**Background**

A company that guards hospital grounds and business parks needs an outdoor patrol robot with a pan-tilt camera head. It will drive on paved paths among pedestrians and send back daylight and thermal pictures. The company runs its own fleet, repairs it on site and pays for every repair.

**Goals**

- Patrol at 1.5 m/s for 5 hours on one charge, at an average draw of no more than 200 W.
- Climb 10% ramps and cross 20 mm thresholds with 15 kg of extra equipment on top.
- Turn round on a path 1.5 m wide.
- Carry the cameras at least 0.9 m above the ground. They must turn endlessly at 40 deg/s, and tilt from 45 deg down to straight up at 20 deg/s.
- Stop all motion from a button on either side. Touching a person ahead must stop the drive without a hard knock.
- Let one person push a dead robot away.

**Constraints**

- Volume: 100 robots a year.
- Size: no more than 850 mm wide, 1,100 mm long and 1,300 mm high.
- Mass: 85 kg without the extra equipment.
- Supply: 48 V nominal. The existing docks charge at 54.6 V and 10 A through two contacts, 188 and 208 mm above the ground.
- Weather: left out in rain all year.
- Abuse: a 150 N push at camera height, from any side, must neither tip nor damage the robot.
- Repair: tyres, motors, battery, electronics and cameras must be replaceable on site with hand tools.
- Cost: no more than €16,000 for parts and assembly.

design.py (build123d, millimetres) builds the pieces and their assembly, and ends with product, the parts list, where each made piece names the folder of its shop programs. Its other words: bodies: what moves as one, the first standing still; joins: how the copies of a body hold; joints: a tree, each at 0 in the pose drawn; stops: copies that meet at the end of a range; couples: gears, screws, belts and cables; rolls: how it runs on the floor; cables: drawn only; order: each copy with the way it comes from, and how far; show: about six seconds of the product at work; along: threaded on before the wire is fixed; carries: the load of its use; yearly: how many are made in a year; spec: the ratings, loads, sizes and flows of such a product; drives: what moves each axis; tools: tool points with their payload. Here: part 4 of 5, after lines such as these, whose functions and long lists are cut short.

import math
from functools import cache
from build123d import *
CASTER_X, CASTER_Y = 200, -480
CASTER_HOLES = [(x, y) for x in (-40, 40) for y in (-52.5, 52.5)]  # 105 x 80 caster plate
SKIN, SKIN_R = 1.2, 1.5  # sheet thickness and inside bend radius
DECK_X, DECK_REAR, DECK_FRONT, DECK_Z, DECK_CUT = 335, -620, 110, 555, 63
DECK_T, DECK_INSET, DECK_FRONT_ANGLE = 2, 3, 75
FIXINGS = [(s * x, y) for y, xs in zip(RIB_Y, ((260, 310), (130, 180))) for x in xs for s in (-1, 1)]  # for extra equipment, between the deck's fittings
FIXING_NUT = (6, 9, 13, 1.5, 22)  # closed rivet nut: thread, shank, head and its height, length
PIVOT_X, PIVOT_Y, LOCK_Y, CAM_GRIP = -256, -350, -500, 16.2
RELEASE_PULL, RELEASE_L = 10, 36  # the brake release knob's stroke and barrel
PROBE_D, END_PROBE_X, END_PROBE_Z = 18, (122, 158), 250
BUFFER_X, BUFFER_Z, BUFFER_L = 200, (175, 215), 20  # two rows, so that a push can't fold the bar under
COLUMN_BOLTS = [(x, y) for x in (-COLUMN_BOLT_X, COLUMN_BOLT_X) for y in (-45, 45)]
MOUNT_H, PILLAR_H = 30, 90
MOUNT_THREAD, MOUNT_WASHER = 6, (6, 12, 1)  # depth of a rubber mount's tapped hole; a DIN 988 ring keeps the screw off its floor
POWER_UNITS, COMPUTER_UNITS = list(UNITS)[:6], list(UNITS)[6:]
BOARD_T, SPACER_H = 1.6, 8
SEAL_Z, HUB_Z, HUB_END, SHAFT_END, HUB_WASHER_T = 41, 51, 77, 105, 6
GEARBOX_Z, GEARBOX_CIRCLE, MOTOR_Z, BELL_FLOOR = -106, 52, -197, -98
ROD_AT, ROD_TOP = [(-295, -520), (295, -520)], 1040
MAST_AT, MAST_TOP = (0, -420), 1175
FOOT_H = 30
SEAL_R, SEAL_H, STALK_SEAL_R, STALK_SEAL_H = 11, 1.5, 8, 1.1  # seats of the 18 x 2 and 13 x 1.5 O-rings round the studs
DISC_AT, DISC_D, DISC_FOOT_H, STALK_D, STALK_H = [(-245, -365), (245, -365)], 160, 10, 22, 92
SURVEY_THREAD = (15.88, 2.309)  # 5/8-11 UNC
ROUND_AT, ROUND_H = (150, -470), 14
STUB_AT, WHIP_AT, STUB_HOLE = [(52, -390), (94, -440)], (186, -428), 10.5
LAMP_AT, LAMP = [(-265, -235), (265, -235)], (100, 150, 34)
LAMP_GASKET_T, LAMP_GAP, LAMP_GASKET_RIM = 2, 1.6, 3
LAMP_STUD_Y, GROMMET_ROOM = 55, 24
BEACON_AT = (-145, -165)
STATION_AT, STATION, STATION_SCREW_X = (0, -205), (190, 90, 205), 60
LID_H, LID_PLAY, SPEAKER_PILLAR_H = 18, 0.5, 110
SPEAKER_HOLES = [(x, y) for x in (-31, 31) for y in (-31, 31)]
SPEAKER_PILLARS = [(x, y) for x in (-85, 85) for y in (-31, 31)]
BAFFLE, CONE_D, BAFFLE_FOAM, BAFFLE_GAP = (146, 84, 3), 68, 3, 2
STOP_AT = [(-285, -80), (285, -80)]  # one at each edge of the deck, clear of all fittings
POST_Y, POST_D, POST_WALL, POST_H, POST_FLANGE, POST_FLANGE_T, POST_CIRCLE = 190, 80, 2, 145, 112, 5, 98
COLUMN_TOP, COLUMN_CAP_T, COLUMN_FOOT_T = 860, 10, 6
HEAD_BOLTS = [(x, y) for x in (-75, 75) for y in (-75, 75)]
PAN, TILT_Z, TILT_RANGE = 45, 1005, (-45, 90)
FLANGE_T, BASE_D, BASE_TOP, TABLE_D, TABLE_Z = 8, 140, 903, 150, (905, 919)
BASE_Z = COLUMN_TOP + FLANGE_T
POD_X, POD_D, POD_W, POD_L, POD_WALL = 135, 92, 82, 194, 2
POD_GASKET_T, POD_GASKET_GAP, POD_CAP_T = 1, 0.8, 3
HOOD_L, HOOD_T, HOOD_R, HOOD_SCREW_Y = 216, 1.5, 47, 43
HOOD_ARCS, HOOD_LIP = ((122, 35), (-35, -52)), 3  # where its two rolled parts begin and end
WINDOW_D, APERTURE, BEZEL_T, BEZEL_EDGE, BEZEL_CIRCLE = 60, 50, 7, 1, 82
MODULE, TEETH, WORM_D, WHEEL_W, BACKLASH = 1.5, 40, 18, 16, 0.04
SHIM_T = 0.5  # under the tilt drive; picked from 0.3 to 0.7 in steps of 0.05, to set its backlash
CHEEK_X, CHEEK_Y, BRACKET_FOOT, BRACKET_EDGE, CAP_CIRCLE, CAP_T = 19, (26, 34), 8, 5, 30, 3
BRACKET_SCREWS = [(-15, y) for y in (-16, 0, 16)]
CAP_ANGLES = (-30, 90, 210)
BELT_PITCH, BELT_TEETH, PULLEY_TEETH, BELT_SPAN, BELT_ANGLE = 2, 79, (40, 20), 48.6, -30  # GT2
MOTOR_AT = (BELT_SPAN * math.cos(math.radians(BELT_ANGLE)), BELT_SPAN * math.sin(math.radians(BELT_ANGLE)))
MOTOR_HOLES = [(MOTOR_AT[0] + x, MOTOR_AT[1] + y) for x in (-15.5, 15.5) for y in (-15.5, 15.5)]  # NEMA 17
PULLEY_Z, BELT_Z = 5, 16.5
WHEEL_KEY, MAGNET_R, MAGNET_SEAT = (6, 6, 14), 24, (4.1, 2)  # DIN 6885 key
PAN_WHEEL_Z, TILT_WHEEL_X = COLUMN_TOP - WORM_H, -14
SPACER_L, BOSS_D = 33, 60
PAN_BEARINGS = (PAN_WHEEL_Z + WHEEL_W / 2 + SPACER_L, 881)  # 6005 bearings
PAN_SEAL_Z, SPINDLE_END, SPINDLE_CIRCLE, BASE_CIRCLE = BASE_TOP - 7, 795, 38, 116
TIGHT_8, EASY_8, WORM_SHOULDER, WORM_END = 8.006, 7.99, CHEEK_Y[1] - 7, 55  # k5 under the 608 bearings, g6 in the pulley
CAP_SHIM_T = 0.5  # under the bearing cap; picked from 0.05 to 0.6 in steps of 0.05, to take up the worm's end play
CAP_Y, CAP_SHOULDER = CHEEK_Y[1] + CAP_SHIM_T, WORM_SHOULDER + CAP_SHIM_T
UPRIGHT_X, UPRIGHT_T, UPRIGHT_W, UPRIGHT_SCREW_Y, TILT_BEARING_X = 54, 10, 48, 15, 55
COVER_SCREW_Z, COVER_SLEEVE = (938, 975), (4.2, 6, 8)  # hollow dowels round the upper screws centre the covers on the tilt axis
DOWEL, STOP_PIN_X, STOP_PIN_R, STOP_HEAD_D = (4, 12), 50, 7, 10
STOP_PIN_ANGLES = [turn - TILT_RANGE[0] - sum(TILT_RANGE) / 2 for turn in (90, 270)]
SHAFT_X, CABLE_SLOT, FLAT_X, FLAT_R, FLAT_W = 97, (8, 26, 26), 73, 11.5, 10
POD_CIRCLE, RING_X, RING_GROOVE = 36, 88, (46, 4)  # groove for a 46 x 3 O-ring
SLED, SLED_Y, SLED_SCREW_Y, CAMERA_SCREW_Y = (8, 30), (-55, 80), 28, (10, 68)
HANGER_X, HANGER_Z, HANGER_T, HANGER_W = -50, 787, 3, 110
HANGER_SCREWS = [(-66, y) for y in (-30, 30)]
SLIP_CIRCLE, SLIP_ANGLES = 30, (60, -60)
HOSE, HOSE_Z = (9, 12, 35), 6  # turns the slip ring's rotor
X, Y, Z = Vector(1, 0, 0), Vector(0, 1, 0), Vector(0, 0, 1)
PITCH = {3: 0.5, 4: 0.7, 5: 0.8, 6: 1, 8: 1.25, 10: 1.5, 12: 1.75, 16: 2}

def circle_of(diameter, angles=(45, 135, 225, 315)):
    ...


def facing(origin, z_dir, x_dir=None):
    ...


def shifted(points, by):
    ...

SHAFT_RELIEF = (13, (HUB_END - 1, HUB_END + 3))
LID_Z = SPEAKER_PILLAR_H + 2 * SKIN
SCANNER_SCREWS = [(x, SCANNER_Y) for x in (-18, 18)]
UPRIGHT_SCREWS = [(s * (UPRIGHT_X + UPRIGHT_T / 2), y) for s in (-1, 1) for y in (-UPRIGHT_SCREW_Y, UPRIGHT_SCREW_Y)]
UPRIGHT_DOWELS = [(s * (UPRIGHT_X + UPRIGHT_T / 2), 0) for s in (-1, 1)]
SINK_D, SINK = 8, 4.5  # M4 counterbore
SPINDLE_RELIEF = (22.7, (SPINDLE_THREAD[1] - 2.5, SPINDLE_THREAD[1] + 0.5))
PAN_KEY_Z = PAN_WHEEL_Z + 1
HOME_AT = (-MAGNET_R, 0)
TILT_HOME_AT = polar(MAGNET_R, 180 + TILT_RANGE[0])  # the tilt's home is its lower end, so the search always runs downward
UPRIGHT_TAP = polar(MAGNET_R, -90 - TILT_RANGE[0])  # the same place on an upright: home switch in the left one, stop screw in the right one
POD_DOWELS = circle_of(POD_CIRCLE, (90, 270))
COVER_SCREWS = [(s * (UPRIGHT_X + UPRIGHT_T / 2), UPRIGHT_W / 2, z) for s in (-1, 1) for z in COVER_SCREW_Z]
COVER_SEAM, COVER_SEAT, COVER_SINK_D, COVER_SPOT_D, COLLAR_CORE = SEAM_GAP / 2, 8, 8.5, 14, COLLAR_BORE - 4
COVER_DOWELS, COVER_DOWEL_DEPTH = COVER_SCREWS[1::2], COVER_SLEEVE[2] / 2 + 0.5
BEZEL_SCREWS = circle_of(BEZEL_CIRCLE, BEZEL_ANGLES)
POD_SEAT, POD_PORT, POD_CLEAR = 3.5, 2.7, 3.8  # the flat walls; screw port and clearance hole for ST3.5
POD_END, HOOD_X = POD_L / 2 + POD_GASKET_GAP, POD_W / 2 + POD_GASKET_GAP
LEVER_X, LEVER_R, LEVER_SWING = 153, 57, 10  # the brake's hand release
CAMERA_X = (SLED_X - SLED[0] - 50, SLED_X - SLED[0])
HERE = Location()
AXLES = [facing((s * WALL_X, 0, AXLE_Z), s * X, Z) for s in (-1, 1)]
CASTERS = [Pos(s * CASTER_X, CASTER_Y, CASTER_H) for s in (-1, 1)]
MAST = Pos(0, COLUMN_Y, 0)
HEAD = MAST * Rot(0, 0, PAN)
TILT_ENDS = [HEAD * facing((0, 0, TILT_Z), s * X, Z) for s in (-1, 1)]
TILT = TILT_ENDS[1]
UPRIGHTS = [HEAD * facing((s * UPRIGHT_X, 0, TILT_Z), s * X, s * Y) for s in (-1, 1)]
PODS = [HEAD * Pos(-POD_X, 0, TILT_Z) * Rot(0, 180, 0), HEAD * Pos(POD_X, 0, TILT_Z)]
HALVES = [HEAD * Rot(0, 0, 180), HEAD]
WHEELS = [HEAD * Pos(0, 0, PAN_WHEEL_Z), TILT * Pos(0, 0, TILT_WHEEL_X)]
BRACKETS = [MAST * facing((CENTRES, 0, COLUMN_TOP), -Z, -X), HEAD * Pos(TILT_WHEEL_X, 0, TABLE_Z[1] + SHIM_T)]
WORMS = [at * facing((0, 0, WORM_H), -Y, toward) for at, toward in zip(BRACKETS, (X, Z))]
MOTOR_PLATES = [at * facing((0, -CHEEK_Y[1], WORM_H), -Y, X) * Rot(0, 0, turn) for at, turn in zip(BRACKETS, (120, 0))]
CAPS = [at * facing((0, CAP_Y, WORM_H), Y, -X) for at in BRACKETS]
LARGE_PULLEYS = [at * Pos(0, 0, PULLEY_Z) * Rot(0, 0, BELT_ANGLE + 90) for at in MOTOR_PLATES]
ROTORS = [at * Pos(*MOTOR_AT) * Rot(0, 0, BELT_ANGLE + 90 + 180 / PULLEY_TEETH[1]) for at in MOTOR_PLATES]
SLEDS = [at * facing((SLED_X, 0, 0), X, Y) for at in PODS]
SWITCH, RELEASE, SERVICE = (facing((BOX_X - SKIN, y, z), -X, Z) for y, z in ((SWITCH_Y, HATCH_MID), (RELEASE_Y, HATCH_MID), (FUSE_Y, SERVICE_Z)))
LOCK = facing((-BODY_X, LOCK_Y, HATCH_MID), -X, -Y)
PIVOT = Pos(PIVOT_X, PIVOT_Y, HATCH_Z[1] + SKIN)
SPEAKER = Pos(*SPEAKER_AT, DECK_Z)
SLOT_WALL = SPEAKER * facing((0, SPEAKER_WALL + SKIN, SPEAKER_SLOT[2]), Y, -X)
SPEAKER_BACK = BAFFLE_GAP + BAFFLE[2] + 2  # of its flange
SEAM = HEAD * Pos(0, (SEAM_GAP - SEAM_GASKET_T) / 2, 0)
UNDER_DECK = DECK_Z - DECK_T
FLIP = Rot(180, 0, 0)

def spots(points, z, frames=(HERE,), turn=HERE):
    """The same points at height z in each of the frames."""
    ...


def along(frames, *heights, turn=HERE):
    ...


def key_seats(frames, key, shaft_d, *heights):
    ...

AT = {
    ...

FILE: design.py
    "Equipment nut": spots(FIXINGS, DECK_Z), "Equipment screw": spots(FIXINGS, DECK_Z + FIXING_NUT[3]),
    "Antenna foot": spots(ROD_AT + [MAST_AT], DECK_Z),
    "Deck ring": spots(ROD_AT + [MAST_AT, BEACON_AT] + DISC_AT + STUB_AT + [WHIP_AT], DECK_Z + SEAL_H / 2),
    "Antenna ring": spots(ROD_AT + [MAST_AT], DECK_Z + FOOT_H - SEAL_H / 2) + spots([STUB_AT[1], WHIP_AT], DECK_Z + ROUND_H + SEAL_H / 2),
    "Stalk ring": spots(DISC_AT, DECK_Z + DISC_FOOT_H - STALK_SEAL_H / 2),
    "White antenna": spots(ROD_AT, DECK_Z + FOOT_H), "Black antenna": spots([MAST_AT], DECK_Z + FOOT_H),
    "Antenna nut": spots(ROD_AT + [MAST_AT, BEACON_AT], UNDER_DECK, turn=FLIP),
    "Disc foot": spots(DISC_AT, DECK_Z), "Stalk": spots(DISC_AT, DECK_Z), "Stalk nut": spots(DISC_AT, UNDER_DECK, turn=FLIP),
    "Disc antenna": spots(DISC_AT, DECK_Z + STALK_H),
    "Round plate": spots([ROUND_AT], DECK_Z),
    "Stub antenna": spots(STUB_AT[:1], DECK_Z) + spots(STUB_AT[1:], DECK_Z + ROUND_H),
    "Whip antenna": spots([WHIP_AT], DECK_Z + ROUND_H),
    "Stub nut": spots(STUB_AT + [WHIP_AT], UNDER_DECK, turn=FLIP),
    "Lamp gasket": spots(LAMP_AT, DECK_Z),
    **dict.fromkeys(["Red lamp", "Red lens"], spots(LAMP_AT[:1], DECK_Z + LAMP_GAP)), **dict.fromkeys(["Blue lamp", "Blue lens"], spots(LAMP_AT[1:], DECK_Z + LAMP_GAP)),
    "Lamp nut": spots([(x, y + s * LAMP_STUD_Y) for x, y in LAMP_AT for s in (-1, 1)], UNDER_DECK, turn=FLIP),
    "Beacon": spots([BEACON_AT], DECK_Z), "Beacon lens": spots([BEACON_AT], DECK_Z),
    "Air sensor": spots([STATION_AT], DECK_Z), "Air louvres": spots([STATION_AT], DECK_Z),
    "Air sensor screw": spots(shifted([(-STATION_SCREW_X, 0), (STATION_SCREW_X, 0)], STATION_AT), UNDER_DECK, turn=FLIP),
    "Speaker box": [SPEAKER], "Speaker lid": [SPEAKER], "Lid screw": spots(SPEAKER_PILLARS, LID_Z, [SPEAKER]),
    "Speaker pillar": spots(SPEAKER_PILLARS, SKIN, [SPEAKER]), "Speaker nut": spots(SPEAKER_PILLARS, -DECK_T, [SPEAKER], FLIP),
    "Baffle gasket": [SLOT_WALL], "Baffle": along([SLOT_WALL], BAFFLE_GAP), "Speaker": along([SLOT_WALL], SPEAKER_BACK),
    "Baffle stud": spots(SPEAKER_HOLES, -SKIN, [SLOT_WALL]), "Baffle nut": spots(SPEAKER_HOLES, SPEAKER_BACK, [SLOT_WALL]),
    "Stop button": spots(STOP_AT, DECK_Z),
    # column and pan axis
    "Column tube": along([MAST], DECK_Z + COLUMN_FOOT_T), "Column foot": along([MAST], DECK_Z), "Column cap": along([MAST], COLUMN_TOP - COLUMN_CAP_T),
    "Column bolt": spots(COLUMN_BOLTS, DECK_Z + COLUMN_FOOT_T, [MAST]),
    "Pan flange": along([MAST], COLUMN_TOP), "Head bolt": spots(HEAD_BOLTS, BASE_Z, [MAST]),
    "Pan base": [MAST], "Base screw": spots(circle_of(BASE_CIRCLE), COLUMN_TOP, [MAST], FLIP),
    "Pan bearing inner": along([MAST], *PAN_BEARINGS), "Pan bearing outer": along([MAST], *PAN_BEARINGS),
    "Bearing spacer": along([MAST], PAN_BEARINGS[0] + 12), "Spindle spacer": along([MAST], PAN_BEARINGS[0] + 12),
    "Pan circlip": along([MAST], PAN_BEARINGS[0] - 1.75),
    "Pan seal": along([MAST], BASE_TOP, turn=FLIP),
    "Pan spindle": [HEAD], "Turntable": [HEAD],
    "Spindle screw": spots(circle_of(SPINDLE_CIRCLE), TABLE_Z[1] - SINK, [HEAD]),
    "Spindle nut": along(WHEELS[:1], -WHEEL_W / 2, turn=FLIP),
    "Slip ring bracket": [MAST], "Hanger screw": spots(HANGER_SCREWS, COLUMN_TOP - HANGER_T, [MAST], FLIP),
    "Slip ring": along([MAST], HANGER_Z), "Slip ring rotor": along([HEAD], HANGER_Z), "Rotor hose": along([HEAD], HANGER_Z + HOSE_Z),
    "Slip ring screw": spots(circle_of(SLIP_CIRCLE, SLIP_ANGLES), HANGER_Z - 2.5, [MAST], FLIP),
    "Home switch": spots([HOME_AT], PAN_WHEEL_Z - WHEEL_W / 2 - 1.5, [MAST]) + spots([TILT_HOME_AT], -WHEEL_W / 2 - 1.5, WHEELS[1:]),
    "Home switch nut": spots([HOME_AT], HANGER_Z + HANGER_T, [MAST]) + spots([TILT_HOME_AT], -UPRIGHT_X, [TILT]),
    # worm drives
    "Worm wheel": WHEELS,
    "Home magnet": spots([HOME_AT], -WHEEL_W / 2, WHEELS),
    "Wheel key": key_seats([HEAD], WHEEL_KEY, 25, PAN_KEY_Z) + key_seats([TILT], WHEEL_KEY, 25, TILT_WHEEL_X),
    "Wheel spacer": along(WHEELS[:1], WHEEL_W / 2) + along(WHEELS[1:], -WHEEL_W / 2 - SPACER_L),
    "Worm bracket": BRACKETS, "Bracket screw": spots(BRACKET_SCREWS, BRACKET_FOOT, BRACKETS), "Bracket shim": along(BRACKETS[1:], -SHIM_T),
    "Worm": WORMS,
    "Worm bearing inner": along(WORMS, -CAP_Y, WORM_SHOULDER), "Worm bearing outer": along(WORMS, -CAP_Y, WORM_SHOULDER),
    "Cap shim": along(CAPS, -CAP_SHIM_T), "Bearing cap": CAPS, "Cap screw": spots(circle_of(CAP_CIRCLE, CAP_ANGLES), CAP_T, CAPS),
    "Motor plate": MOTOR_PLATES, "Plate screw": spots(circle_of(CAP_CIRCLE, CAP_ANGLES), CAP_T, MOTOR_PLATES),
    "Stepper": spots([MOTOR_AT], 0, MOTOR_PLATES), "Stepper shaft": ROTORS,
    "Stepper screw": spots(MOTOR_HOLES, CAP_T, MOTOR_PLATES),
    "Large pulley": LARGE_PULLEYS, "Small pulley": along(ROTORS, PULLEY_Z),
    "Large pulley screw": [at * facing((8, 0, 3.5), X) for at in LARGE_PULLEYS],
    "Small pulley screw": [at * facing((7, 0, PULLEY_Z + 3.5), X) for at in ROTORS],
    "Belt": along(MOTOR_PLATES, BELT_Z, turn=Rot(0, 0, BELT_ANGLE)),
    # tilt axis and pods
    "Upright": UPRIGHTS, "Upright screw": spots(UPRIGHT_SCREWS, TABLE_Z[0] + SINK, [HEAD], FLIP),
    "Upright dowel": spots(UPRIGHT_DOWELS, TABLE_Z[1] - DOWEL[1] / 2, [HEAD]),
    "Stop pin": [TILT * Rot(0, 0, angle) * facing((STOP_PIN_R, 0, STOP_PIN_X), X) for angle in STOP_PIN_ANGLES], "Stop screw": spots([UPRIGHT_TAP], 0, UPRIGHTS[1:], FLIP),
    "Tilt bearing inner": along(TILT_ENDS, TILT_BEARING_X), "Tilt bearing outer": along(TILT_ENDS, TILT_BEARING_X),
    "Tilt shaft": [TILT], "Pod hub": TILT_ENDS, "Hub ring": along(TILT_ENDS, RING_X),
    "Hub set screw": [at * facing((FLAT_R + 8, 0, FLAT_X), X) for at in TILT_ENDS],
    "Pod dowel": spots(POD_DOWELS, POD_X - POD_W / 2 + POD_SEAT - DOWEL[1], TILT_ENDS),
    "Head cover": HALVES, "Crown gasket": [SEAM], "Side gasket": [SEAM * Rot(0, 0, 180), SEAM], "Foot gasket": along([HEAD], TABLE_Z[1]),
    "Cover screw": [at * facing((x, y + COVER_SEAT, z), Y) for at in HALVES for x, y, z in COVER_SCREWS],
    "Cover sleeve": [at * facing((x, y - COVER_SLEEVE[2] / 2, z), Y) for at in HALVES for x, y, z in COVER_DOWELS],
    "Pod body": PODS,
    "Pod screw": [at * facing((POD_SEAT - POD_W / 2, y, z), X) for at in PODS for y, z in circle_of(POD_CIRCLE)],
    "Camera sled": SLEDS, "Camera screw": spots([(y, 0) for y in CAMERA_SCREW_Y], 0, SLEDS),
    "Sled screw": spots([(s * SLED_SCREW_Y, 0) for s in (-1, 1)], POD_SEAT, SLEDS),
    "Thermal camera": PODS[:1], "Zoom camera": PODS[1:],
    "Pod bezel": [at * Pos(0, POD_END, 0) for at in PODS], "Pod cap": [at * Pos(0, -POD_END - POD_CAP_T, 0) for at in PODS],
    "Pod gasket": [at * Pos(0, (s * (POD_L / 2 + POD_END) - POD_GASKET_T) / 2, 0) for at in PODS for s in (-1, 1)],
    "Germanium window": [PODS[0] * facing((0, POD_END + 1, 0), Y)], "Glass window": [PODS[1] * facing((0, POD_END + 1, 0), Y)],
    "Bezel screw": [at * facing((x, POD_END + BEZEL_T, z), Y) for at in PODS for x, z in BEZEL_SCREWS],
    "Pod cap screw": [at * facing((x, -POD_END - POD_CAP_T, z), -Y) for at in PODS for x, z in BEZEL_SCREWS],
    "Pod hood": [at * Pos(POD_X, 0, TILT_Z) for at in HALVES],
    "Hood gasket": [at * facing((POD_W / 2, 0, 0), X, Y) for at in PODS],
    "Hood screw": [at * facing((HOOD_X + HOOD_T, s * HOOD_SCREW_Y, 0), X) for at in PODS for s in (-1, 1)],
}


# What the product is made of

STEEL, SHEET, STAINLESS = "mild steel S235", "steel DC01", "stainless steel 303"
ALLOY, SOFT_ALLOY, ACETAL = "aluminium 6061-T6", "aluminium 5052-H32", "acetal (POM)"
BLACK, HEAD_GREY, BOX_GREY, YELLOW_ZINC = "#303336 paint", "#363a3e paint", "#c3c8ca paint", "#8a7a3c paint"
GEARMOTOR = "brushless gear motor 48 V 250 W 3000 rpm, right-angle planetary gearbox 40:1, 24 V spring brake 0.8 N m with hand release, encoder"
DRIVE_WHEEL = "alloy wheel 10 inch, 4 x 100, with tubeless tyre 3.50-10 and centre cap"
CASTER = "swivel castor, top plate 135 x 110, 210 x 65 pneumatic, 100 kg"
STEPPER = "hybrid stepper, NEMA 17 flange, 40 long, rear lead, 0.42 N m at 1.5 A"
SLIP_RING = "capsule slip ring 22 mm, 24 circuits of 2 A, Ethernet"
CAM_LOCK = "keyed quarter-turn lock 19 x 16, 7 mm square drive"
BRAKE_RELEASE = "twist-lock pull knob M20 with two Bowden cables, 10 mm stroke"
SAFETY_EDGE = "self-adhesive safety edge 26 x 26 x 730 with end caps, 24 V 1 A, opens when pressed"
LIDAR = "16-beam lidar, 12 V 12 W, Ethernet, IP67"
RED_LAMP, BLUE_LAMP = (f"LED warning lamp 150 x 100, {colour}, 24 V 6 W, IP65" for colour in ("red", "blue"))
BEACON = "LED status beacon 90 mm, 24 V 3 W, IP65"
AIR_SENSOR = "outdoor air sensor with radiation shield, 24 V 2 W, RS-485"
LAMP_STUDS = [(0, -LAMP_STUD_Y), (0, LAMP_STUD_Y)]


def male(d, pitch, start, end, points=((0, 0),), outside=True):
    return [{"male": outside, "d": d, "pitch": pitch, "from": [x, y, start], "to": [x, y, end]} for x, y in points]


def female(d, pitch, start, end, points=((0, 0),)):
    return male(d, pitch, start, end, points, False)


def cross_thread(d, start, end, z, y=0):
    return [{"male": False, "d": d, "pitch": PITCH[d], "from": [start, y, z], "to": [end, y, z]}]


CAMERA_THREADS = [t for y in CAMERA_SCREW_Y for t in cross_thread(3, CAMERA_X[1], CAMERA_X[1] - 6, 0, y)]


def made(folder, material, finish, threads=None):
    return {"folder": folder, "material": material, "finish": finish, **({"threads": threads} if threads else {})}


def bought(name, material, finish, grams, threads=None, **more):
    return {"bought": name, "material": material, "finish": finish, "grams": grams, **({"threads": threads} if threads else {}), **more}


PIECES = {
    "Rail": made("rail", STEEL, BLACK),

    "Cross tube": made("cross_tube", STEEL, BLACK),
    "Tail tube": made("tail_tube", STEEL, BLACK),
    "Post": made("post", STEEL, BLACK),
    "Drive plate": made("drive_plate", STEEL, BLACK),
    "Caster plate": made("caster_plate", STEEL, BLACK),
    "Column bar": made("column_bar", STEEL, BLACK),
    "Deck lug": made("deck_lug", STEEL, BLACK),
    "Bumper bar": made("bumper_bar", SOFT_ALLOY, BLACK),
    "Floor": made("floor", SHEET, BLACK),
    "Left panel": made("left_panel", SHEET, BLACK),
    "Right panel": made("right_panel", SHEET, BLACK),
    "Rear panel": made("rear_panel", SHEET, BLACK),
    "Front panel": made("front_panel", SHEET, BLACK),
    "Shoulder": made("shoulder", SHEET, BLACK),
    "Battery well": made("battery_well", SHEET, BLACK),
    "Grille": made("grille", SHEET, BLACK),
    "Vent hood": made("vent_hood", SHEET, BLACK),
    "Service box": made("service_box", SHEET, BLACK),
    "Hatch": made("hatch", SHEET, BLACK),
    "Strap nut": {"bought": "CLINCH M6"},
    "Floor grommet": bought("slit membrane grommet for six leads, 30 mm hole", "rubber EPDM", "black rubber", 4),
    "Hood grommet": bought("slit membrane grommet for two leads, 30 mm hole", "rubber EPDM", "black rubber", 4),
    "Deck grommet": bought("slit membrane grommet for one lead, 16 mm hole, 2 mm panel", "rubber EPDM", "black rubber", 1),
    "Column grommet": bought("open grommet, 50 mm hole", "rubber EPDM", "black rubber", 4),
    "Post grommet": bought("slit membrane grommet for one lead, 16 mm hole, 3 mm panel", "rubber EPDM", "black rubber", 1),
    "Rim plug": bought("domed blind grommet, 16 mm hole", "rubber EPDM", "black rubber", 2),
    "Hatch pin": bought("grooved clevis pin 5 x 96", "stainless steel 303", "steel", 16),
    "Hatch washer": {"bought": "NYLON M5"},
    "Hatch clip": {"bought": "DIN6799 4"},
    "Lock barrel": bought(CAM_LOCK, "zinc", "chrome", 18, male(19, 1, 0, -16)),
    "Lock plug": bought(CAM_LOCK, "zinc", "zinc steel", 14, female(5, 0.8, -CAM_GRIP - 1.8, -8)),
    "Lock cam": bought("straight lock cam 38, 7 mm square", "zinc steel", "zinc steel", 9),
    "Cam screw": {"bought": "ISO7380 M5x8"},
    "Lock nut": bought("hex lock nut M19x1", "zinc steel", "zinc steel", 3, female(19, 1, 0, 3)),
    "Main switch": bought("rotary battery main switch 60 V 50 A, 22 mm, IP67", "PA6", "red plastic", 60, male(22, 1.5, 0, -14)),
    "Switch nut": bought("ring nut M22x1.5", "PA6", "grey plastic", 4, female(22, 1.5, 0, 6)),
    "Service socket": bought("USB panel socket with cap, M20, IP67", "PA6", "black plastic", 18, male(20, 1, 0, -12)),
    "Charging socket": bought("charging panel socket with cap, 2 pole and pilot contact, 60 V 10 A, M20, IP67", "PA6", "black plastic", 35, male(20, 1, 0, -12)),
    "Socket nut": bought("hex lock nut M20x1", "brass", "nickel", 4, female(20, 1, 0, 3)),
    "Release barrel": bought(BRAKE_RELEASE, "brass", "nickel", 55, male(20, 1, 0, -12)),
    "Release knob": bought(BRAKE_RELEASE, "PA6", "yellow plastic", 14),
    "Fuse block": bought("panel fuse block with cover, 58 V, seven separate ways to 30 A and minus bar, IP67", "PA6", "black plastic", 90),
    "Fuse screw": {"bought": "ISO7380 M4x12"},
    "Fuse nut": {"bought": "ISO10511 M4"},
    "Box stud": {"bought": "STUD M4x10"},
    "Box nut": {"bought": "ISO10511 M4"},
    "Probe": bought("ultrasonic probe M18, 24 V, RS-485, IP67", "PBT", "white plastic", 20, male(PROBE_D, 1, 0, -14)),
    "Probe nut": bought("ring nut M18x1", "PA6", "black plastic", 1, female(PROBE_D, 1, 0, 3)),
    "Fan": bought("axial fan 60 x 60 x 25, 24 V 2 W, IP55", "PBT", "black plastic", 55),
    "Fan screw": {"bought": "TAPPING 4.2x13"},
    "Contact block": made("contact_block", ACETAL, "black plastic"),
    "Contact strip": made("contact_strip", "copper", "nickel"),
    "Strip screw": {"bought": "ISO10642 M4x50"},
    "Strip sleeve": bought("round spacer 8 x 4.3 x 40", "brass", "nickel", 12),
    "Strip washer": bought("large washer ISO 7093 M4, 4.3 x 12 x 1", "brass", "nickel", 1),
    "Strip nut": {"bought": "ISO10511 M4"},
    "Block screw": {"bought": "TAPPING 4.2x13"},
    "Bumper mount": bought("rubber buffer mount 25 x 20 M6, stud and tapped hole", "rubber NR", "black rubber", 25, male(6, 1, 0, -12) + female(6, 1, BUFFER_L, BUFFER_L - MOUNT_THREAD)),
    "Bumper nut": {"bought": "ISO7040 M6"},
    "Bumper screw": {"bought": "ISO7380 M6x10"},
    "Safety edge": bought(SAFETY_EDGE, "rubber EPDM", "black rubber", 305),
    "Edge cap": bought(SAFETY_EDGE, "rubber EPDM", "black rubber", 5),
    "Gland": {"bought": "GLAND M16"},
    "Gland nut": {"bought": "ISO4035 M16x1.5"},
    "Sensor wall": made("sensor_wall", SOFT_ALLOY, BLACK),
    "Sensor brow": made("sensor_brow", SOFT_ALLOY, BLACK),
    "Sensor back": made("sensor_back", SOFT_ALLOY, BLACK),
    "Sensor foot": made("sensor_foot", ALLOY, BLACK),
    "Sensor roof": made("sensor_roof", ALLOY, BLACK),
    "Housing screw": {"bought": "ISO7380 M5x8"},
    "Scanning lidar": bought("2D scanning lidar, 12 V 3 W, Ethernet, IP65", "PC", "black plastic", 160, female(3, 0.5, 0, -7, [(x, 0) for x, _ in SCANNER_SCREWS])),
    "Scanner screw": {"bought": "ISO4762 M3x12"},
    "Post flange": made("post_flange", ALLOY, BLACK),
    "Lidar post": made("lidar_post", ALLOY, BLACK),
    "Post screw": {"bought": "ISO4762 M4x12"},
    "Lidar flange": made("lidar_flange", ALLOY, BLACK),
    "Guard bar": made("guard_bar", ALLOY, BLACK),
    "Guard ring": made("guard_ring", ALLOY, BLACK),
    "Lidar": bought(LIDAR, "aluminium", "aluminium", 800, female(4, 0.7, 0, 9, circle_of(POST_CIRCLE))),
    "Lidar window": bought(LIDAR, "PC", "#1f7f90 plastic", 60),
    "Lidar screw": {"bought": "ISO4762 M4x12"},
    "Gearbox": bought(GEARMOTOR, "aluminium", "aluminium", 1450, female(5, 0.8, GEARBOX_Z, GEARBOX_Z - 11, circle_of(GEARBOX_CIRCLE))),
    "Gearbox shaft": bought(GEARMOTOR, "steel", "ground steel", 150),
    "Drive motor": bought(GEARMOTOR, "steel", "black paint", 1150),
    "Motor brake": bought(GEARMOTOR, "steel", "zinc steel", 350),
    "Brake lever": bought(GEARMOTOR, "steel", "zinc steel", 30),
    "Motor encoder": bought(GEARMOTOR, "PBT", "black plastic", 50),
    "Motor bell": made("motor_bell", ALLOY, "aluminium"),
    "Bearing housing": made("bearing_housing", ALLOY, "aluminium"),
    "Wheel shaft": made("wheel_shaft", "steel C45", "blackened steel", male(16, 2, SHAFT_RELIEF[1][1], SHAFT_END)),
    "Seal sleeve": made("seal_sleeve", STAINLESS, "steel"),
    "Wheel hub": made("wheel_hub", "steel C45", "blackened steel"),
    "Coupling": made("coupling", "steel C45", "blackened steel"),
    "Drive rim": bought(DRIVE_WHEEL, "aluminium A356", "aluminium", 2000),
    "Wheel cap": bought(DRIVE_WHEEL, "ABS", "chrome", 25),
    "Drive tyre": bought(DRIVE_WHEEL, "rubber NR", "black rubber", 2400),
    "Gearbox screw": {"bought": "ISO4762 M5x16"},
    "Coupling key": bought("parallel key DIN6885 A 6 x 6 x 28, steel C45", "steel C45", "steel", 7),
    "Coupling screw": {"bought": "ISO4026 M5x6"},
    "Hub key": bought("parallel key DIN6885 A 8 x 7 x 20, steel C45", "steel C45", "steel", 8),
    "Wheel bearing inner": {"bought": "BEARING 6205"},
    "Wheel bearing outer": {"bought": "BEARING 6205"},
    "Wheel circlip": bought("bore circlip DIN 472 52 x 2, groove 55 x 2.15", "spring steel", "blackened steel", 8, flexible=True),
    "Wheel seal": bought("rotary shaft seal 32 x 52 x 7, type AS, nbr", "rubber NBR", "black rubber", 18),
    "Housing bolt": {"bought": "ISO4762 M8x30"},
    "Hub washer": bought("heavy washer DIN 7349 M16, 17 x 40 x 6", "steel", "zinc steel", 48),
    "Hub nut": {"bought": "ISO7040 M16"},
    "Wheel stud": bought("knurled wheel stud M10 x 30, class 10.9", "steel", "zinc steel", 26, male(10, 1.5, -8, -30)),
    "Wheel nut": {"bought": "ISO4032 M10"},
    "Caster top": bought(CASTER, "zinc steel", YELLOW_ZINC, 700),
    "Caster fork": bought(CASTER, "zinc steel", YELLOW_ZINC, 900),
    "Caster rim": bought(CASTER, "zinc steel", YELLOW_ZINC, 500),
    "Caster tyre": bought(CASTER, "rubber NR", "black rubber", 520),
    "Caster bolt": {"bought": "ISO4017 M10x25"},
    "Caster nut": {"bought": "ISO7040 M10"},
    "Battery": bought("lithium battery pack 48 V 30 Ah with protection board, separate charge posts, RS-485, 60 A fuse and thermistor", "ABS", "#27406b plastic", 13000),
    "Battery pad": made("battery_pad", "foam", "black foam"),
    "Battery strap": made("battery_strap", SHEET, "zinc steel"),
    "Strap screw": {"bought": "ISO4762 M6x10"},
    "Plate mount": bought("rubber buffer mount 25 x 30 M6, stud and tapped hole", "rubber NR", "black rubber", 28, male(6, 1, 0, -6) + female(6, 1, MOUNT_H, MOUNT_H - MOUNT_THREAD)),
    "Mount screw": {"bought": "ISO4762 M6x10"},
    "Mount washer": bought("shim ring 6 x 12 x 1, steel, DIN 988", "steel", "zinc steel", 0.7),
    "Power plate": made("power_plate", SOFT_ALLOY, "aluminium"),
    "Computer plate": made("computer_plate", SOFT_ALLOY, "aluminium"),
    "Pillar": bought("hexagon standoff M5 x 90, male and female", "aluminium", "aluminium", 14, male(5, 0.8, 0, -12) + female(5, 0.8, PILLAR_H, PILLAR_H - 12)),
    "Pillar nut": {"bought": "ISO7040 M5"},
    "Pillar screw": {"bought": "ISO4762 M5x12"},
    "Motor driver": bought("brushless servo driver 48 V 15 A, RS-485, enable and forward limit inputs", "aluminium", "black paint", 300),
    "Converter 24 V": bought("DC converter 48 V to 24 V 5 A", "aluminium", "aluminium", 230),
    "Converter 12 V": bought("DC converter 48 V to 12 V 10 A", "aluminium", "aluminium", 230),
    "Contactor": bought("DC contactor 60 V 50 A, coil 24 V 3 W", "PA6", "grey plastic", 180),
    "Probe hub": bought("RS-485 hub with 16 keyed sockets, 24 V", "PA6", "black plastic", 80),
    "Charge diode": bought("blocking diode module 100 V 25 A", "PA6", "black plastic", 45),
    "Computer": bought("fanless computer 12 V 35 W with inertial unit and 10 W audio output", "aluminium", "dark grey paint", 1200),
    "Positioning receiver": bought("two-antenna satellite receiver 12 V 3 W", "aluminium", "#2c5aa0 paint", 170),
    "Router": bought("industrial 4G and radio router 12 V 6 W with powered Ethernet ports", "aluminium", "grey paint", 280),
    "Power screw": {"bought": "ISO4762 M4x8"},
    "Computer screw": {"bought": "ISO4762 M4x8"},
    "Controller board": made("controller_board", "FR4", "green"),
    "Head board": made("head_board", "FR4", "green"),
    "Board spacer": bought("hexagon standoff M3 x 8, male and female", "brass", "nickel", 2, male(3, 0.5, 0, -4) + female(3, 0.5, SPACER_H, 2)),
    "Board screw": {"bought": "ISO7380 M3x6"},
    "Deck": made("deck", SOFT_ALLOY, BLACK),
    "Deck rib": made("deck_rib", "aluminium 6063-T6", BLACK),
    "Equipment nut": bought("closed-end rivet nut M6, flat head, 9 mm hole, for 3.5 mm of sheet", "stainless steel 304", "steel", 8, female(6, 1, -9, 2 - FIXING_NUT[4])),
    "Equipment screw": {"bought": "ISO7380 M6x20"},
    "Deck gasket": made("deck_gasket", "foam", "black foam"),
    "Deck screw": {"bought": "ISO7380 M5x8"},
    "Antenna foot": made("antenna_foot", ALLOY, "aluminium"),
    "Deck ring": {"bought": "ORING 18x2"},
    "Antenna ring": {"bought": "ORING 18x2"},
    "Stalk ring": {"bought": "ORING 13x1.5"},
    "White antenna": bought("glass fibre rod antenna 2.4 GHz, 455 long, M16 stud, coaxial lead with SMA plug", "glass fibre", "white plastic", 190, male(16, 1.5, -FOOT_H, -FOOT_H - 14)),
    "Black antenna": bought("glass fibre rod antenna 433 MHz, 590 long, M16 stud, coaxial lead with SMA plug", "glass fibre", "black plastic", 230, male(16, 1.5, -FOOT_H, -FOOT_H - 14)),
    "Antenna nut": {"bought": "ISO4035 M16x1.5"},
    "Disc foot": made("disc_foot", ALLOY, BLACK),
    "Stalk": made("stalk", ALLOY, BLACK, male(12, 1.75, -16, 6) + male(*SURVEY_THREAD, STALK_H + 4, STALK_H + 16)),
    "Stalk nut": {"bought": "ISO4032 M12"},
    "Disc antenna": bought("survey satellite antenna 160 mm, 5/8-11 thread", "ASA", "white plastic", 380, female(*SURVEY_THREAD, 0, 19)),
    "Round plate": made("round_plate", ALLOY, "#5c5e64 paint"),
    "Stub antenna": bought("4G stub antenna 175 long, M10 stud", "ABS", "black plastic", 45, male(10, 0.75, 0, -24)),
    "Whip antenna": bought("whip antenna 185 long, M10 stud", "ABS", "black plastic", 30, male(10, 0.75, 0, -24)),
    "Stub nut": {"bought": "ISO4035 M10x0.75"},
    "Lamp gasket": made("lamp_gasket", "rubber EPDM", "black rubber"),
    "Red lamp": bought(RED_LAMP, "ABS", "chrome", 110, male(4, 0.7, 0, -10, LAMP_STUDS)),
    "Red lens": bought(RED_LAMP, "PC", "#a81c2c plastic", 70),
    "Blue lamp": bought(BLUE_LAMP, "ABS", "chrome", 110, male(4, 0.7, 0, -10, LAMP_STUDS)),
    "Blue lens": bought(BLUE_LAMP, "PC", "#1c3f9a plastic", 70),
    "Lamp nut": {"bought": "ISO10511 M4"},
    "Beacon": bought(BEACON, "ABS", "black plastic", 90, male(16, 1.5, 0, -14)),
    "Beacon lens": bought(BEACON, "PC", "#4fa3a0 plastic", 70),
    "Air sensor": bought(AIR_SENSOR, "ASA", "white plastic", 750, female(5, 0.8, 0, 12, [(-STATION_SCREW_X, 0), (STATION_SCREW_X, 0)])),
    "Air louvres": bought(AIR_SENSOR, "ASA", "grey plastic", 120),
    "Air sensor screw": {"bought": "ISO4762 M5x12"},
    "Speaker box": made("speaker_box", SOFT_ALLOY, BOX_GREY),
    "Speaker lid": made("speaker_lid", SOFT_ALLOY, BOX_GREY),
    "Lid screw": {"bought": "ISO7380 M4x8"},
    "Speaker pillar": bought("hexagon standoff M4 x 110, male and female", "aluminium", "aluminium", 12, male(4, 0.7, 0, -10) + female(4, 0.7, SPEAKER_PILLAR_H, SPEAKER_PILLAR_H - 9.6)),
    "Speaker nut": {"bought": "ISO10511 M4"},
    "Speaker": bought("weatherproof loudspeaker 78 x 78 x 34, 8 ohm, 10 W", "steel", "black paint", 210),
    "Baffle": made("baffle", SOFT_ALLOY, "aluminium"),
    "Baffle gasket": made("baffle_gasket", "foam", "black foam"),
    "Baffle stud": {"bought": "STUD M4x16"},
    "Baffle nut": {"bought": "ISO10511 M4"},
    "Stop button": bought("emergency stop button 22 mm, 40 mm head, twist release, 2 NC, IP65", "PA6", "red plastic", 56, male(22, 1.5, 0, -13)),
    "Column tube": made("column_tube", ALLOY, BLACK),
    "Column foot": made("column_foot", ALLOY, BLACK),
    "Column cap": made("column_cap", ALLOY, BLACK),
    "Pan flange": made("pan_flange", ALLOY, BLACK),
    "Pan base": made("pan_base", ALLOY, BLACK),
    "Turntable": made("turntable", ALLOY, BLACK),
    "Column bolt": {"bought": "ISO4762 M8x16"},
    "Head bolt": {"bought": "ISO4762 M6x20"},
    "Base screw": {"bought": "ISO4762 M5x16"},
    "Pan bearing inner": {"bought": "BEARING 6005"},
    "Pan bearing outer": {"bought": "BEARING 6005"},
    "Bearing spacer": made("bearing_spacer", ALLOY, "aluminium"),
    "Spindle spacer": made("spindle_spacer", ALLOY, "aluminium"),
    "Pan circlip": bought("bore circlip DIN 472 47 x 1.75, groove 49.5 x 1.85", "spring steel", "blackened steel", 6, flexible=True),
    "Pan seal": bought("rotary shaft seal 30 x 47 x 7, type AS, nbr", "rubber NBR", "black rubber", 16),
    "Pan spindle": made("pan_spindle", STAINLESS, "steel", male(25, 1.5, SPINDLE_END, SPINDLE_RELIEF[1][0])),
    "Spindle screw": {"bought": "ISO4762 M4x10"},
    "Spindle nut": bought("self-locking slotted shaft nut KM5 M25x1.5", "steel C45", "zinc steel", 30, female(25, 1.5, 0, 7)),
    "Slip ring bracket": made("slip_ring_bracket", SOFT_ALLOY, "aluminium"),
    "Hanger screw": {"bought": "ISO4762 M4x10"},
    "Slip ring": bought(SLIP_RING, "PA6", "black plastic", 30),
    "Slip ring rotor": bought(SLIP_RING, "PA6", "black plastic", 6),
    "Rotor hose": bought("silicone hose 9 x 12, 35 long", "silicone", "white plastic", 2),
    "Slip ring screw": {"bought": "ISO4762 M3x6"},
    "Home switch": bought("Hall switch M6 x 40, 24 V", "brass", "nickel", 8, male(6, 1, 0, -40)),
    "Home switch nut": {"bought": "ISO4035 M6"},
    "Worm wheel": made("worm_wheel", "phosphor bronze", "bronze"),
    "Home magnet": {"bought": "MAGNET 4x2"},
    "Wheel key": bought("parallel key DIN6885 A 6 x 6 x 14, steel C45", "steel C45", "steel", 4),
    "Wheel spacer": made("wheel_spacer", ALLOY, "aluminium"),
    "Worm bracket": made("worm_bracket", ALLOY, "aluminium"),
    "Bracket screw": {"bought": "ISO4762 M4x14"},
    "Bracket shim": made("bracket_shim", "stainless steel 304", "steel"),
    "Worm": made("worm", "case-hardening steel 16MnCr5", "blackened steel"),
    "Worm bearing inner": {"bought": "BEARING 608"},
    "Worm bearing outer": {"bought": "BEARING 608"},
    "Bearing cap": made("bearing_cap", SOFT_ALLOY, "aluminium"),
    "Cap screw": {"bought": "ISO7380 M3x10"},
    "Motor plate": made("motor_plate", SOFT_ALLOY, "aluminium"),
    "Plate screw": {"bought": "ISO7380 M3x10"},
    "Stepper": bought(STEPPER, "laminated steel", "black paint", 276, female(3, 0.5, 0, -4.5, shifted(MOTOR_HOLES, (-MOTOR_AT[0], -MOTOR_AT[1])))),
    "Stepper shaft": bought(STEPPER, "stainless steel 303", "ground steel", 4),
    "Stepper screw": {"bought": "ISO7380 M3x6"},
    "Large pulley": bought("timing pulley GT2, 40 teeth, 6 mm belt, bore 8", "aluminium", "aluminium", 16, cross_thread(4, 4, 9, 3.5)),
    "Small pulley": bought("timing pulley GT2, 20 teeth, 6 mm belt, bore 5", "aluminium", "aluminium", 6, cross_thread(3, 2.5, 8, 3.5)),
    "Large pulley screw": {"bought": "ISO4026 M4x4"},
    "Small pulley screw": {"bought": "ISO4026 M3x5"},
    "Belt": bought("timing belt round-tooth 2 mm, 6 wide, endless, 158 long, 79 teeth", "rubber", "black rubber", 1.2, flexible=True),
    "Upright": made("upright", ALLOY, "aluminium"),
    "Upright screw": {"bought": "ISO4762 M4x16"},
    "Upright dowel": {"bought": "ISO2338 4x12"},
    "Stop screw": {"bought": "ISO4762 M6x10"},
    "Tilt bearing inner": {"bought": "BEARING 6805"},
    "Tilt bearing outer": {"bought": "BEARING 6805"},
    "Tilt shaft": made("tilt_shaft", STAINLESS, "steel"),
    "Stop pin": bought("hardened dowel pin 5 m6 x 20, steel, ISO 8734", "hardened steel, 60 HRC", "ground steel", 3),
    "Pod hub": made("pod_hub", ALLOY, "black anodised aluminium"),
    "Hub ring": {"bought": "ORING 46x3"},
    "Hub set screw": {"bought": "ISO4026 M6x8"},
    "Pod dowel": {"bought": "ISO2338 4x12"},
    "Head cover": made("head_cover", "aluminium A356", HEAD_GREY),
    "Crown gasket": made("crown_gasket", "rubber EPDM", "black rubber"),
    "Side gasket": made("side_gasket", "rubber EPDM", "black rubber"),
    "Foot gasket": made("foot_gasket", "foam", "black foam"),
    "Cover screw": {"bought": "ISO4762 M4x20"},
    "Cover sleeve": bought("hollow dowel 6 x 4.2 x 8", "steel", "ground steel", 1),
    "Pod body": made("pod_body", "aluminium 6063-T6", HEAD_GREY),
    "Pod screw": {"bought": "ISO4762 M4x10"},
    "Camera sled": made("camera_sled", SOFT_ALLOY, "aluminium"),
    "Camera screw": {"bought": "ISO10642 M3x12"},
    "Sled screw": {"bought": "ISO10642 M4x10"},
    "Thermal camera": bought("thermal camera module 12 V 3 W, Ethernet", "aluminium", "black paint", 220, CAMERA_THREADS),
    "Zoom camera": bought("zoom camera module 30 x, 12 V 5 W, Ethernet", "aluminium", "black paint", 300, CAMERA_THREADS),
    "Pod bezel": made("pod_bezel", ALLOY, HEAD_GREY),
    "Pod cap": made("pod_cap", SOFT_ALLOY, HEAD_GREY),
    "Pod gasket": made("pod_gasket", "rubber EPDM", "black rubber"),
    "Germanium window": bought("coated germanium window 60 x 3", "glass", "#2a2733 plastic", 45),
    "Glass window": bought("toughened glass window 60 x 3", "glass", "clear", 21),
    "Bezel screw": {"bought": "TAPPING 3.5x19"},
    "Pod cap screw": {"bought": "TAPPING 3.5x19"},
    "Pod hood": made("pod_hood", SOFT_ALLOY, HEAD_GREY),
    "Hood gasket": made("hood_gasket", "rubber EPDM", "black rubber"),
    "Hood screw": {"bought": "ISO7380 M4x10"},
    "Tab gusset": made("tab_gusset", SHEET, BLACK),
    "Cap shim": made("cap_shim", "stainless steel 304", "steel"),
}


def each(*names):
    return [f"{name}-{k + 1}" for name in names for k in range(len(AT[name]))]


def half(side, *names):
    """The copies that belong to the first (0) or second (1) of a pair."""
    return [copy for name in names for copy in each(name)[side * len(AT[name]) // 2 : (side + 1) * len(AT[name]) // 2]]


def place_of(copy):
    name, _, number = copy.rpartition("-")
    return AT[name][int(number) - 1]


def point(frame, *local):
    return list(Plane(frame).from_local_coords(local or (0, 0, 0)))


def direction(frame, way=Z):
    return [round(v, 6) for v in Vector(point(frame, *way)) - frame.position]


def pairs(first, second, join):
    """Joins copy to copy, or each of the first to one of the second."""
    return [[a, second[k * len(second) // len(first)], join] for k, a in enumerate(first)]


SIDES, AXES = ("left", "right"), ("pan", "tilt")
BODIES = {
    "frame": ["Floor-1"],
    **{f"{side} wheel": half(k, "Wheel shaft", "Gearbox shaft", "Coupling", "Coupling key", "Coupling screw", "Wheel bearing inner", "Seal sleeve", "Hub key", "Wheel hub", "Hub washer", "Hub nut", "Wheel stud", "Wheel nut", "Drive rim", "Drive tyre", "Wheel cap") for k, side in enumerate(SIDES)},
    **{f"{side} fork": half(k, "Caster fork") for k, side in enumerate(SIDES)},
    **{f"{side} caster": half(k, "Caster rim", "Caster tyre") for k, side in enumerate(SIDES)},
    "head": each("Pan spindle", "Turntable", "Spindle screw", "Spindle nut", "Spindle spacer", "Pan bearing inner", "Slip ring rotor", "Rotor hose", "Bracket shim")
    + each("Upright", "Upright screw", "Upright dowel", "Stop screw", "Tilt bearing outer", "Head cover", "Crown gasket", "Side gasket", "Foot gasket", "Cover screw", "Cover sleeve")
    + half(0, "Worm wheel", "Home magnet", "Wheel key", "Wheel spacer")
    + half(1, "Worm bracket", "Bracket screw", "Worm bearing outer", "Cap shim", "Bearing cap", "Cap screw", "Motor plate", "Plate screw", "Stepper", "Stepper screw", "Belt", "Home switch", "Home switch nut"),
    "pods": each("Tilt shaft", "Stop pin", "Tilt bearing inner", "Pod hub", "Hub ring", "Hub set screw", "Pod dowel", "Pod body", "Pod screw", "Camera sled", "Camera screw", "Sled screw", "Thermal camera", "Zoom camera")
    + each("Pod bezel", "Pod cap", "Pod gasket", "Germanium window", "Glass window", "Bezel screw", "Pod cap screw", "Hood gasket", "Pod hood", "Hood screw")
    + half(1, "Worm wheel", "Home magnet", "Wheel key", "Wheel spacer"),
    **{f"{axis} worm": half(k, "Worm", "Worm bearing inner", "Large pulley", "Large pulley screw") for k, axis in enumerate(AXES)},
    **{f"{axis} rotor": half(k, "Stepper shaft", "Small pulley", "Small pulley screw") for k, axis in enumerate(AXES)},
    "hatch": each("Hatch", "Lock barrel", "Lock nut"),
    "lock": each("Lock plug", "Lock cam", "Cam screw"),
    "release knob": each("Release knob"),
    **{f"{side} lever": half(k, "Brake lever") for k, side in enumerate(SIDES)},
}

# Screws in tapped holes, set screws and plain nuts have medium thread locker
# Screws through an outer wall, stitched seams and the flat joints at column, pan base, pod hubs, service box and contact block are set in sealant
# On the deck every stud has an O-ring, every lead a grommet or gland, and the lamps lie on gaskets; the air sensor, the speaker box and the equipment nuts are bedded in sealant
JOINS = [
    # MIG fillets on the frame
    *pairs(each("Rail"), ["Cross tube-1"], "weld"), *pairs(each("Post"), each("Rail"), "weld"),
    *pairs(each("Post"), ["Cross tube-2", "Cross tube-3"] * 2, "weld"), *pairs(each("Column bar") * 2, ["Cross tube-2", "Cross tube-3"], "weld"),
    *pairs(each("Drive plate"), each("Rail"), "weld"), *pairs(each("Caster plate"), ["Cross tube-1"], "weld"), *pairs(each("Caster plate"), each("Tail tube"), "weld"),
    # TIG stitches on the panels, ground flush outside; the grilles are spot welded
    *pairs(each("Drive plate", "Battery well", "Tail tube", "Left panel", "Right panel", "Front panel"), each("Floor"), "weld"),
    *pairs(each("Left panel", "Right panel"), each("Rail"), "weld"), *pairs(each("Left panel", "Right panel", "Tail tube"), each("Rear panel"), "weld"),
    *pairs(each("Left panel", "Right panel"), each("Front panel"), "weld"),
    *pairs(each("Tab gusset"), each("Rear panel"), "weld"), *pairs(each("Tab gusset"), each("Floor"), "weld"),
    *pairs(each("Left panel", "Right panel", "Rear panel", "Front panel", "Deck lug"), each("Shoulder"), "weld"),
    *pairs(each("Grille"), each("Rear panel", "Left panel", "Right panel"), "weld"), *pairs(each("Vent hood"), each("Grille"), "weld"),
    # TIG on the aluminium deck, column, sensor housing and post
    *pairs(each("Deck rib"), each("Deck"), "weld"),
    *pairs(each("Column foot", "Column cap"), each("Column tube"), "weld"), *pairs(each("Sensor back", "Sensor foot", "Sensor brow", "Sensor roof"), each("Sensor wall"), "weld"), ["Sensor brow-1", "Sensor roof-1", "weld"],
    *pairs(each("Post flange", "Lidar flange"), each("Lidar post"), "weld"), *pairs(each("Lidar flange", "Guard ring"), each("Guard bar"), "weld"),
    # self-clinching: the sheet flows into their undercuts
    *pairs(each("Strap nut"), each("Floor"), "press"), *pairs(each("Box stud"), each("Rear panel", "Left panel"), "press"), *pairs(each("Baffle stud"), each("Speaker box"), "press"),
    # rivet nuts, pulled tight through deck and rib
    *pairs(each("Equipment nut"), each("Deck"), "press"), *pairs(each("Equipment nut"), each("Deck rib"), "press"),
    # k5, k6 and N7 bearing seats, knurled studs; the seals are drawn without their rubber's oversize
    *pairs(each("Wheel bearing inner"), each("Wheel shaft"), "press"), *pairs(each("Wheel seal"), each("Bearing housing"), "press"),
    *pairs(each("Pan seal"), each("Pan base"), "press"), *pairs(each("Worm bearing inner"), each("Worm"), "press"),
    *pairs(each("Tilt bearing outer"), each("Upright"), "press"),
    *pairs(each("Wheel stud"), each("Wheel hub"), "press"),
    # m6 pins in reamed holes; the hose is stretched over the slip ring's rotor
    *pairs(each("Upright dowel"), each("Turntable"), "press"), *pairs(each("Pod dowel"), each("Pod hub"), "press"), *pairs(each("Stop pin"), each("Tilt shaft"), "press"),
    ["Rotor hose-1", "Slip ring rotor-1", "press"],
    # epoxy under the magnets; silicone round the windows and the hose's upper end
    *pairs(each("Home magnet"), each("Worm wheel"), "glue"), *pairs(each("Germanium window", "Glass window"), each("Pod bezel"), "glue"), ["Rotor hose-1", "Pan spindle-1", "glue"],
    # self-adhesive on one face
    ["Safety edge-1", "Bumper bar-1", "glue"], ["Deck gasket-1", "Shoulder-1", "glue"], *pairs(each("Battery pad"), each("Battery strap"), "glue"), ["Baffle gasket-1", "Speaker box-1", "glue"],
    ["Foot gasket-1", "Turntable-1", "glue"], *pairs(each("Crown gasket", "Side gasket"), ["Head cover-2"], "glue"), *pairs(each("Hood gasket"), each("Pod body"), "glue"),
]


def hinge(name, on, moves, frame, way=Z, **more):
    return {"name": name, "type": "hinge", "on": on, "moves": moves, "at": point(frame), "axis": direction(frame, way), **more}


HATCH_OPEN = 96
JOINTS = [
    *[hinge(f"{side} drive", "frame", f"{side} wheel", Pos(at.position), X) for side, at in zip(SIDES, AT["Drive tyre"])],
    *[hinge(f"{side} swivel", "frame", f"{side} fork", at) for side, at in zip(SIDES, CASTERS)],
    *[hinge(f"{side} caster", f"{side} fork", f"{side} caster", at) for side, at in zip(SIDES, AT["Caster rim"])],
    hinge("pan", "frame", "head", HEAD * Pos(0, 0, TABLE_Z[0])),  # endless, by its slip ring
    hinge("tilt", "head", "pods", TILT, range=list(TILT_RANGE)),
    *[hinge(f"{axis} worm", on, f"{axis} worm", at) for axis, on, at in zip(AXES, ("frame", "head"), WORMS)],
    *[hinge(f"{axis} rotor", on, f"{axis} rotor", at) for axis, on, at in zip(AXES, ("frame", "head"), ROTORS)],
    hinge("hatch", "frame", "hatch", PIVOT, -Z, range=[0, HATCH_OPEN], after={"lock": 90}, holds_by="hand"),
    hinge("lock", "hatch", "lock", LOCK, range=[0, 90], holds_by=["Lock plug-1", "Lock barrel-1"]),
    {
        "name": "brake release", "type": "slide", "on": "frame", "moves": "release knob", "at": point(RELEASE), "axis": direction(RELEASE), "range": [0, RELEASE_PULL],
        "after": {"lock": 90, "hatch": HATCH_OPEN}, "holds_by": ["Release knob-1", "Release barrel-1"],
    },
    *[hinge(f"{side} lever", "frame", f"{side} lever", at * Pos(LEVER_X, 0, MOTOR_Z), Y, range=[0, LEVER_SWING]) for side, at in zip(SIDES, AXLES)],
]


# Order of assembly


def put(copies, way=Z, travel=60):
    """Steps for copies that each come from the side that way points to in their own coordinates."""
    ways = {}
    for copy in copies:
        ways.setdefault(tuple(direction(place_of(copy), way)), []).append(copy)
    return [{"put": some, "from": list(side), "travel": travel} for side, some in ways.items()]


def bring(copies, way, frame=HERE, travel=400):
    return [{"put": copies, "from": direction(frame, way), "travel": travel}]


def steer(copies, *moves, frame=HERE):
    return [{"put": copies, "path": [direction(frame, Vector(move)) for move in moves]}]


def fetch(copies, travel, *stations):
    """One by one: out along its own axis, then to each station; None keeps a coordinate."""
    steps = []
    for copy in copies:
        way = [place_of(copy).position, Vector(point(place_of(copy), 0, 0, travel))]
        for station in stations:
            way.append(Vector(*[now if to is None else to for now, to in zip(way[-1], station)]))
        steps += steer([copy], *[b - a for a, b in zip(way, way[1:])])
    return steps


def round_post(name):
    return [step for copy in each(name) for step in fetch([copy], 20, (3 * place_of(copy).position.X, None, None))]


def group(name, *steps):
    return [{"group": name, "steps": [step for some in steps for step in some]}]


def first(*copies):
    return [{"put": list(copies)}]


def bearing(name, number):
    return [f"{name} inner-{number}", f"{name} outer-{number}"]


def wheel_drive(k):
    one, axle, name = lambda *names: half(k, *names), AXLES[k], SIDES[k]
    keys, screws = one("Coupling key"), one("Coupling screw")
    return [
        *group(
            f"{name} gearmotor", first(*one("Gearbox", "Gearbox shaft", "Drive motor", "Motor brake", "Brake lever", "Motor encoder")),
            put(keys[1:]), put(one("Coupling")), put(screws[1:]), put(one("Motor bell"), travel=90), put(one("Gearbox screw"), travel=110),
        ),
        *steer([f"@{name} gearmotor"], (0, 0, -36), (0, (2 * k - 1) * 215, 0), (450, 0, 0), frame=axle),
        *group(f"{name} shaft", first(*one("Wheel shaft")), bring(bearing("Wheel bearing", 2 * k + 1), -Z, axle), bring(bearing("Wheel bearing", 2 * k + 2), Z, axle), put(keys[:1])),
        *group(f"{name} axle", first(*one("Bearing housing")), bring([f"@{name} shaft"], Z, axle), put(one("Wheel circlip")), put(one("Seal sleeve")), put(one("Wheel seal"), -Z), put(one("Hub key"))),
        *bring([f"@{name} axle"], Z, axle), *put(one("Housing bolt")), *put(screws[:1]),
        *group(f"{name} hub", first(*one("Wheel hub")), put(one("Wheel stud"))),
        *bring([f"@{name} hub"], Z, axle), *put(one("Hub washer")), *put(one("Hub nut")),
        *bring(one("Drive rim", "Drive tyre", "Wheel cap"), Z, axle), *put(one("Wheel nut")),
    ]


def caster(k):
    one = lambda *names: half(k, *names)
    return [
        *bring(one("Caster top", "Caster fork", "Caster rim", "Caster tyre"), -Z), *fetch(one("Caster bolt"), 35, ((2 * k - 1) * (CASTER_X - 20), None, None)),
        *[step for nut, (x, _) in zip(one("Caster nut"), CASTER_HOLES) for step in steer([nut], (0, 0, -16), (math.copysign(13, x), 0, 0), (0, 0, -70))],
    ]


def worm_drive(k):
    one = lambda *names: half(k, *names)
    return group(
        f"{AXES[k]} drive", first(*one("Worm bracket")),
        group(f"{AXES[k]} worm", first(*one("Worm")), bring(bearing("Worm bearing", 2 * k + 1), -Z, WORMS[k]), bring(bearing("Worm bearing", 2 * k + 2), Z, WORMS[k])),
        bring([f"@{AXES[k]} worm"], Z, WORMS[k]), put(one("Motor plate")), put(one("Plate screw")), put(one("Cap shim")), put(one("Bearing cap")), put(one("Cap screw")),
    )


def belt_drive(k):
    one = lambda *names: half(k, *names)
    return [
        *bring(one("Stepper", "Stepper shaft"), -Z, MOTOR_PLATES[k]), *put(one("Stepper screw")), *put(one("Large pulley", "Small pulley")),
        *put(one("Large pulley screw", "Small pulley screw")), {"put": one("Belt"), "in_place": "threaded"},  # endless: it slides on with both pulleys
    ]


def pod(k):
    one, name = lambda *names: half(k, *names), SIDES[k]
    return [
        *put(one("Pod body"), X), *put(one("Pod screw")),
        *group(f"{name} camera", first(("Thermal camera-1", "Zoom camera-1")[k]), put(one("Camera sled")), put(one("Camera screw"))), *bring([f"@{name} camera"], Y, HEAD), *put(one("Sled screw")),
        *bring(one("Pod gasket")[:1], -Y, HEAD), *put(one("Pod cap"), -Y), *put(one("Pod cap screw")), *bring(one("Pod gasket")[1:], Y, HEAD),
        *group(f"{name} bezel", first(*one("Pod bezel")), put([("Germanium window-1", "Glass window-1")[k]], -Z)), *bring([f"@{name} bezel"], Y, HEAD), *put(one("Bezel screw")),
        *put(one("Hood gasket")), *put(one("Pod hood"), X.rotate(Axis.Y, -HOOD_ARCS[0][1])), *put(one("Hood screw")),
    ]


FRONT_WAY = ((None, 67, None), (None, None, 900))  # into the nose, between the front bridge and the shoulder
ORDER = [
    *first("Cross tube-1"), *put(each("Rail")), *bring(each("Caster plate"), -Y), *bring(each("Tail tube"), -Y), *put(each("Post")),
    *bring(["Cross tube-2", "Cross tube-3"], Z), *put(each("Column bar")), *put(each("Drive plate"), -X),
    *group("floor", first("Floor-1"), put(each("Strap nut")), put(each("Battery well"), -Z)), *bring(["@floor"], -Z),
    *group("rear wall", first("Rear panel-1"), put(["Grille-1"]), put(["Vent hood-1"]), put(half(0, "Box stud"), -Z)), *bring(["@rear wall"], -Y), *put(each("Tab gusset"), -Y),
    *group("left wall", first("Left panel-1"), put(["Grille-2"]), put(["Vent hood-2"]), put(half(1, "Box stud"), -Z)), *bring(["@left wall"], -X),
    *group("right wall", first("Right panel-1"), put(["Grille-3"]), put(["Vent hood-3"])), *bring(["@right wall"], X),
    *put(each("Front panel"), Y), *put(each("Shoulder")), *bring(each("Deck lug"), Z), *put(each("Floor grommet", "Hood grommet", "Rim plug")),
    *group("post", first("Lidar post-1"), put(each("Post flange"), -Z), put(each("Lidar flange")), bring(each("Guard bar"), Z), put(each("Guard ring")), put(each("Post grommet"))),
    *group(
        "lidars", first("Sensor wall-1"), put(each("Sensor foot"), -Z), put(each("Sensor back")), put(each("Sensor brow")), put(each("Sensor roof")), put(each("Scanning lidar"), -Z), put(each("Scanner screw")),
        bring(["@post"], Z), round_post("Post screw"), bring(each("Lidar", "Lidar window"), Y), round_post("Lidar screw"),
    ),
    *bring(["@lidars"], Z), *fetch(each("Housing screw"), 25, *FRONT_WAY),
    *put(each("Bumper mount")), *fetch(each("Bumper nut"), 25, *FRONT_WAY), *put(each("Bumper bar")), *put(half(0, "Mount washer")), *put(each("Bumper screw")), *put(each("Safety edge", "Edge cap")), *put(["Gland-1"]), *fetch(["Gland nut-1"], 25, *FRONT_WAY),
    *group("contacts", first("Contact block-1"), put(each("Strip sleeve")), put(each("Contact strip")), put(each("Strip screw")), put(each("Strip washer")), put(each("Strip nut"))), *bring(["@contacts"], -Y), *put(each("Block screw")),
    *put(each("Probe")), *put(each("Probe nut")[:8]), *fetch(each("Probe nut")[8:], 25, *FRONT_WAY),
    *put(each("Charging socket")), *put(["Socket nut-2"]), *steer(each("Fan"), (0, 0, 78), (0, 70, 0)), *put(each("Fan screw")),
    *caster(0), *caster(1),
    *group("door", first("Hatch-1"), bring(each("Lock barrel", "Lock plug"), -X), put(each("Lock nut")), put(each("Lock cam"), -Z), put(each("Cam screw"))),
    *group(
        "service", first("Service box-1"), put(each("Main switch", "Service socket", "Fuse block")), put(each("Release barrel", "Release knob")),
        put(each("Fuse screw")), put(["Switch nut-1", "Socket nut-1", "Socket nut-3"] + each("Fuse nut")),
        steer(["@door"], (0, 7, 0), (-80, 0, 0)), put(each("Hatch washer"), -X), put(each("Hatch pin")), put(each("Hatch clip"), -X),
    ),
    *steer(["@service"], (70, 0, 0), (0, 0, 260)), *put(each("Box nut")),
    *wheel_drive(0), *wheel_drive(1),
    *put(each("Battery")), *group("strap", first("Battery strap-1"), put(each("Battery pad"), -Z)), *bring(["@strap"], Z), *put(each("Strap screw")),
    *put(each("Plate mount")), *group("power", first("Power plate-1"), put(each(*POWER_UNITS, "Pillar")), put(each("Power screw", "Pillar nut"))), *bring(["@power"], Z), *put(half(1, "Mount washer")), *put(each("Mount screw")),
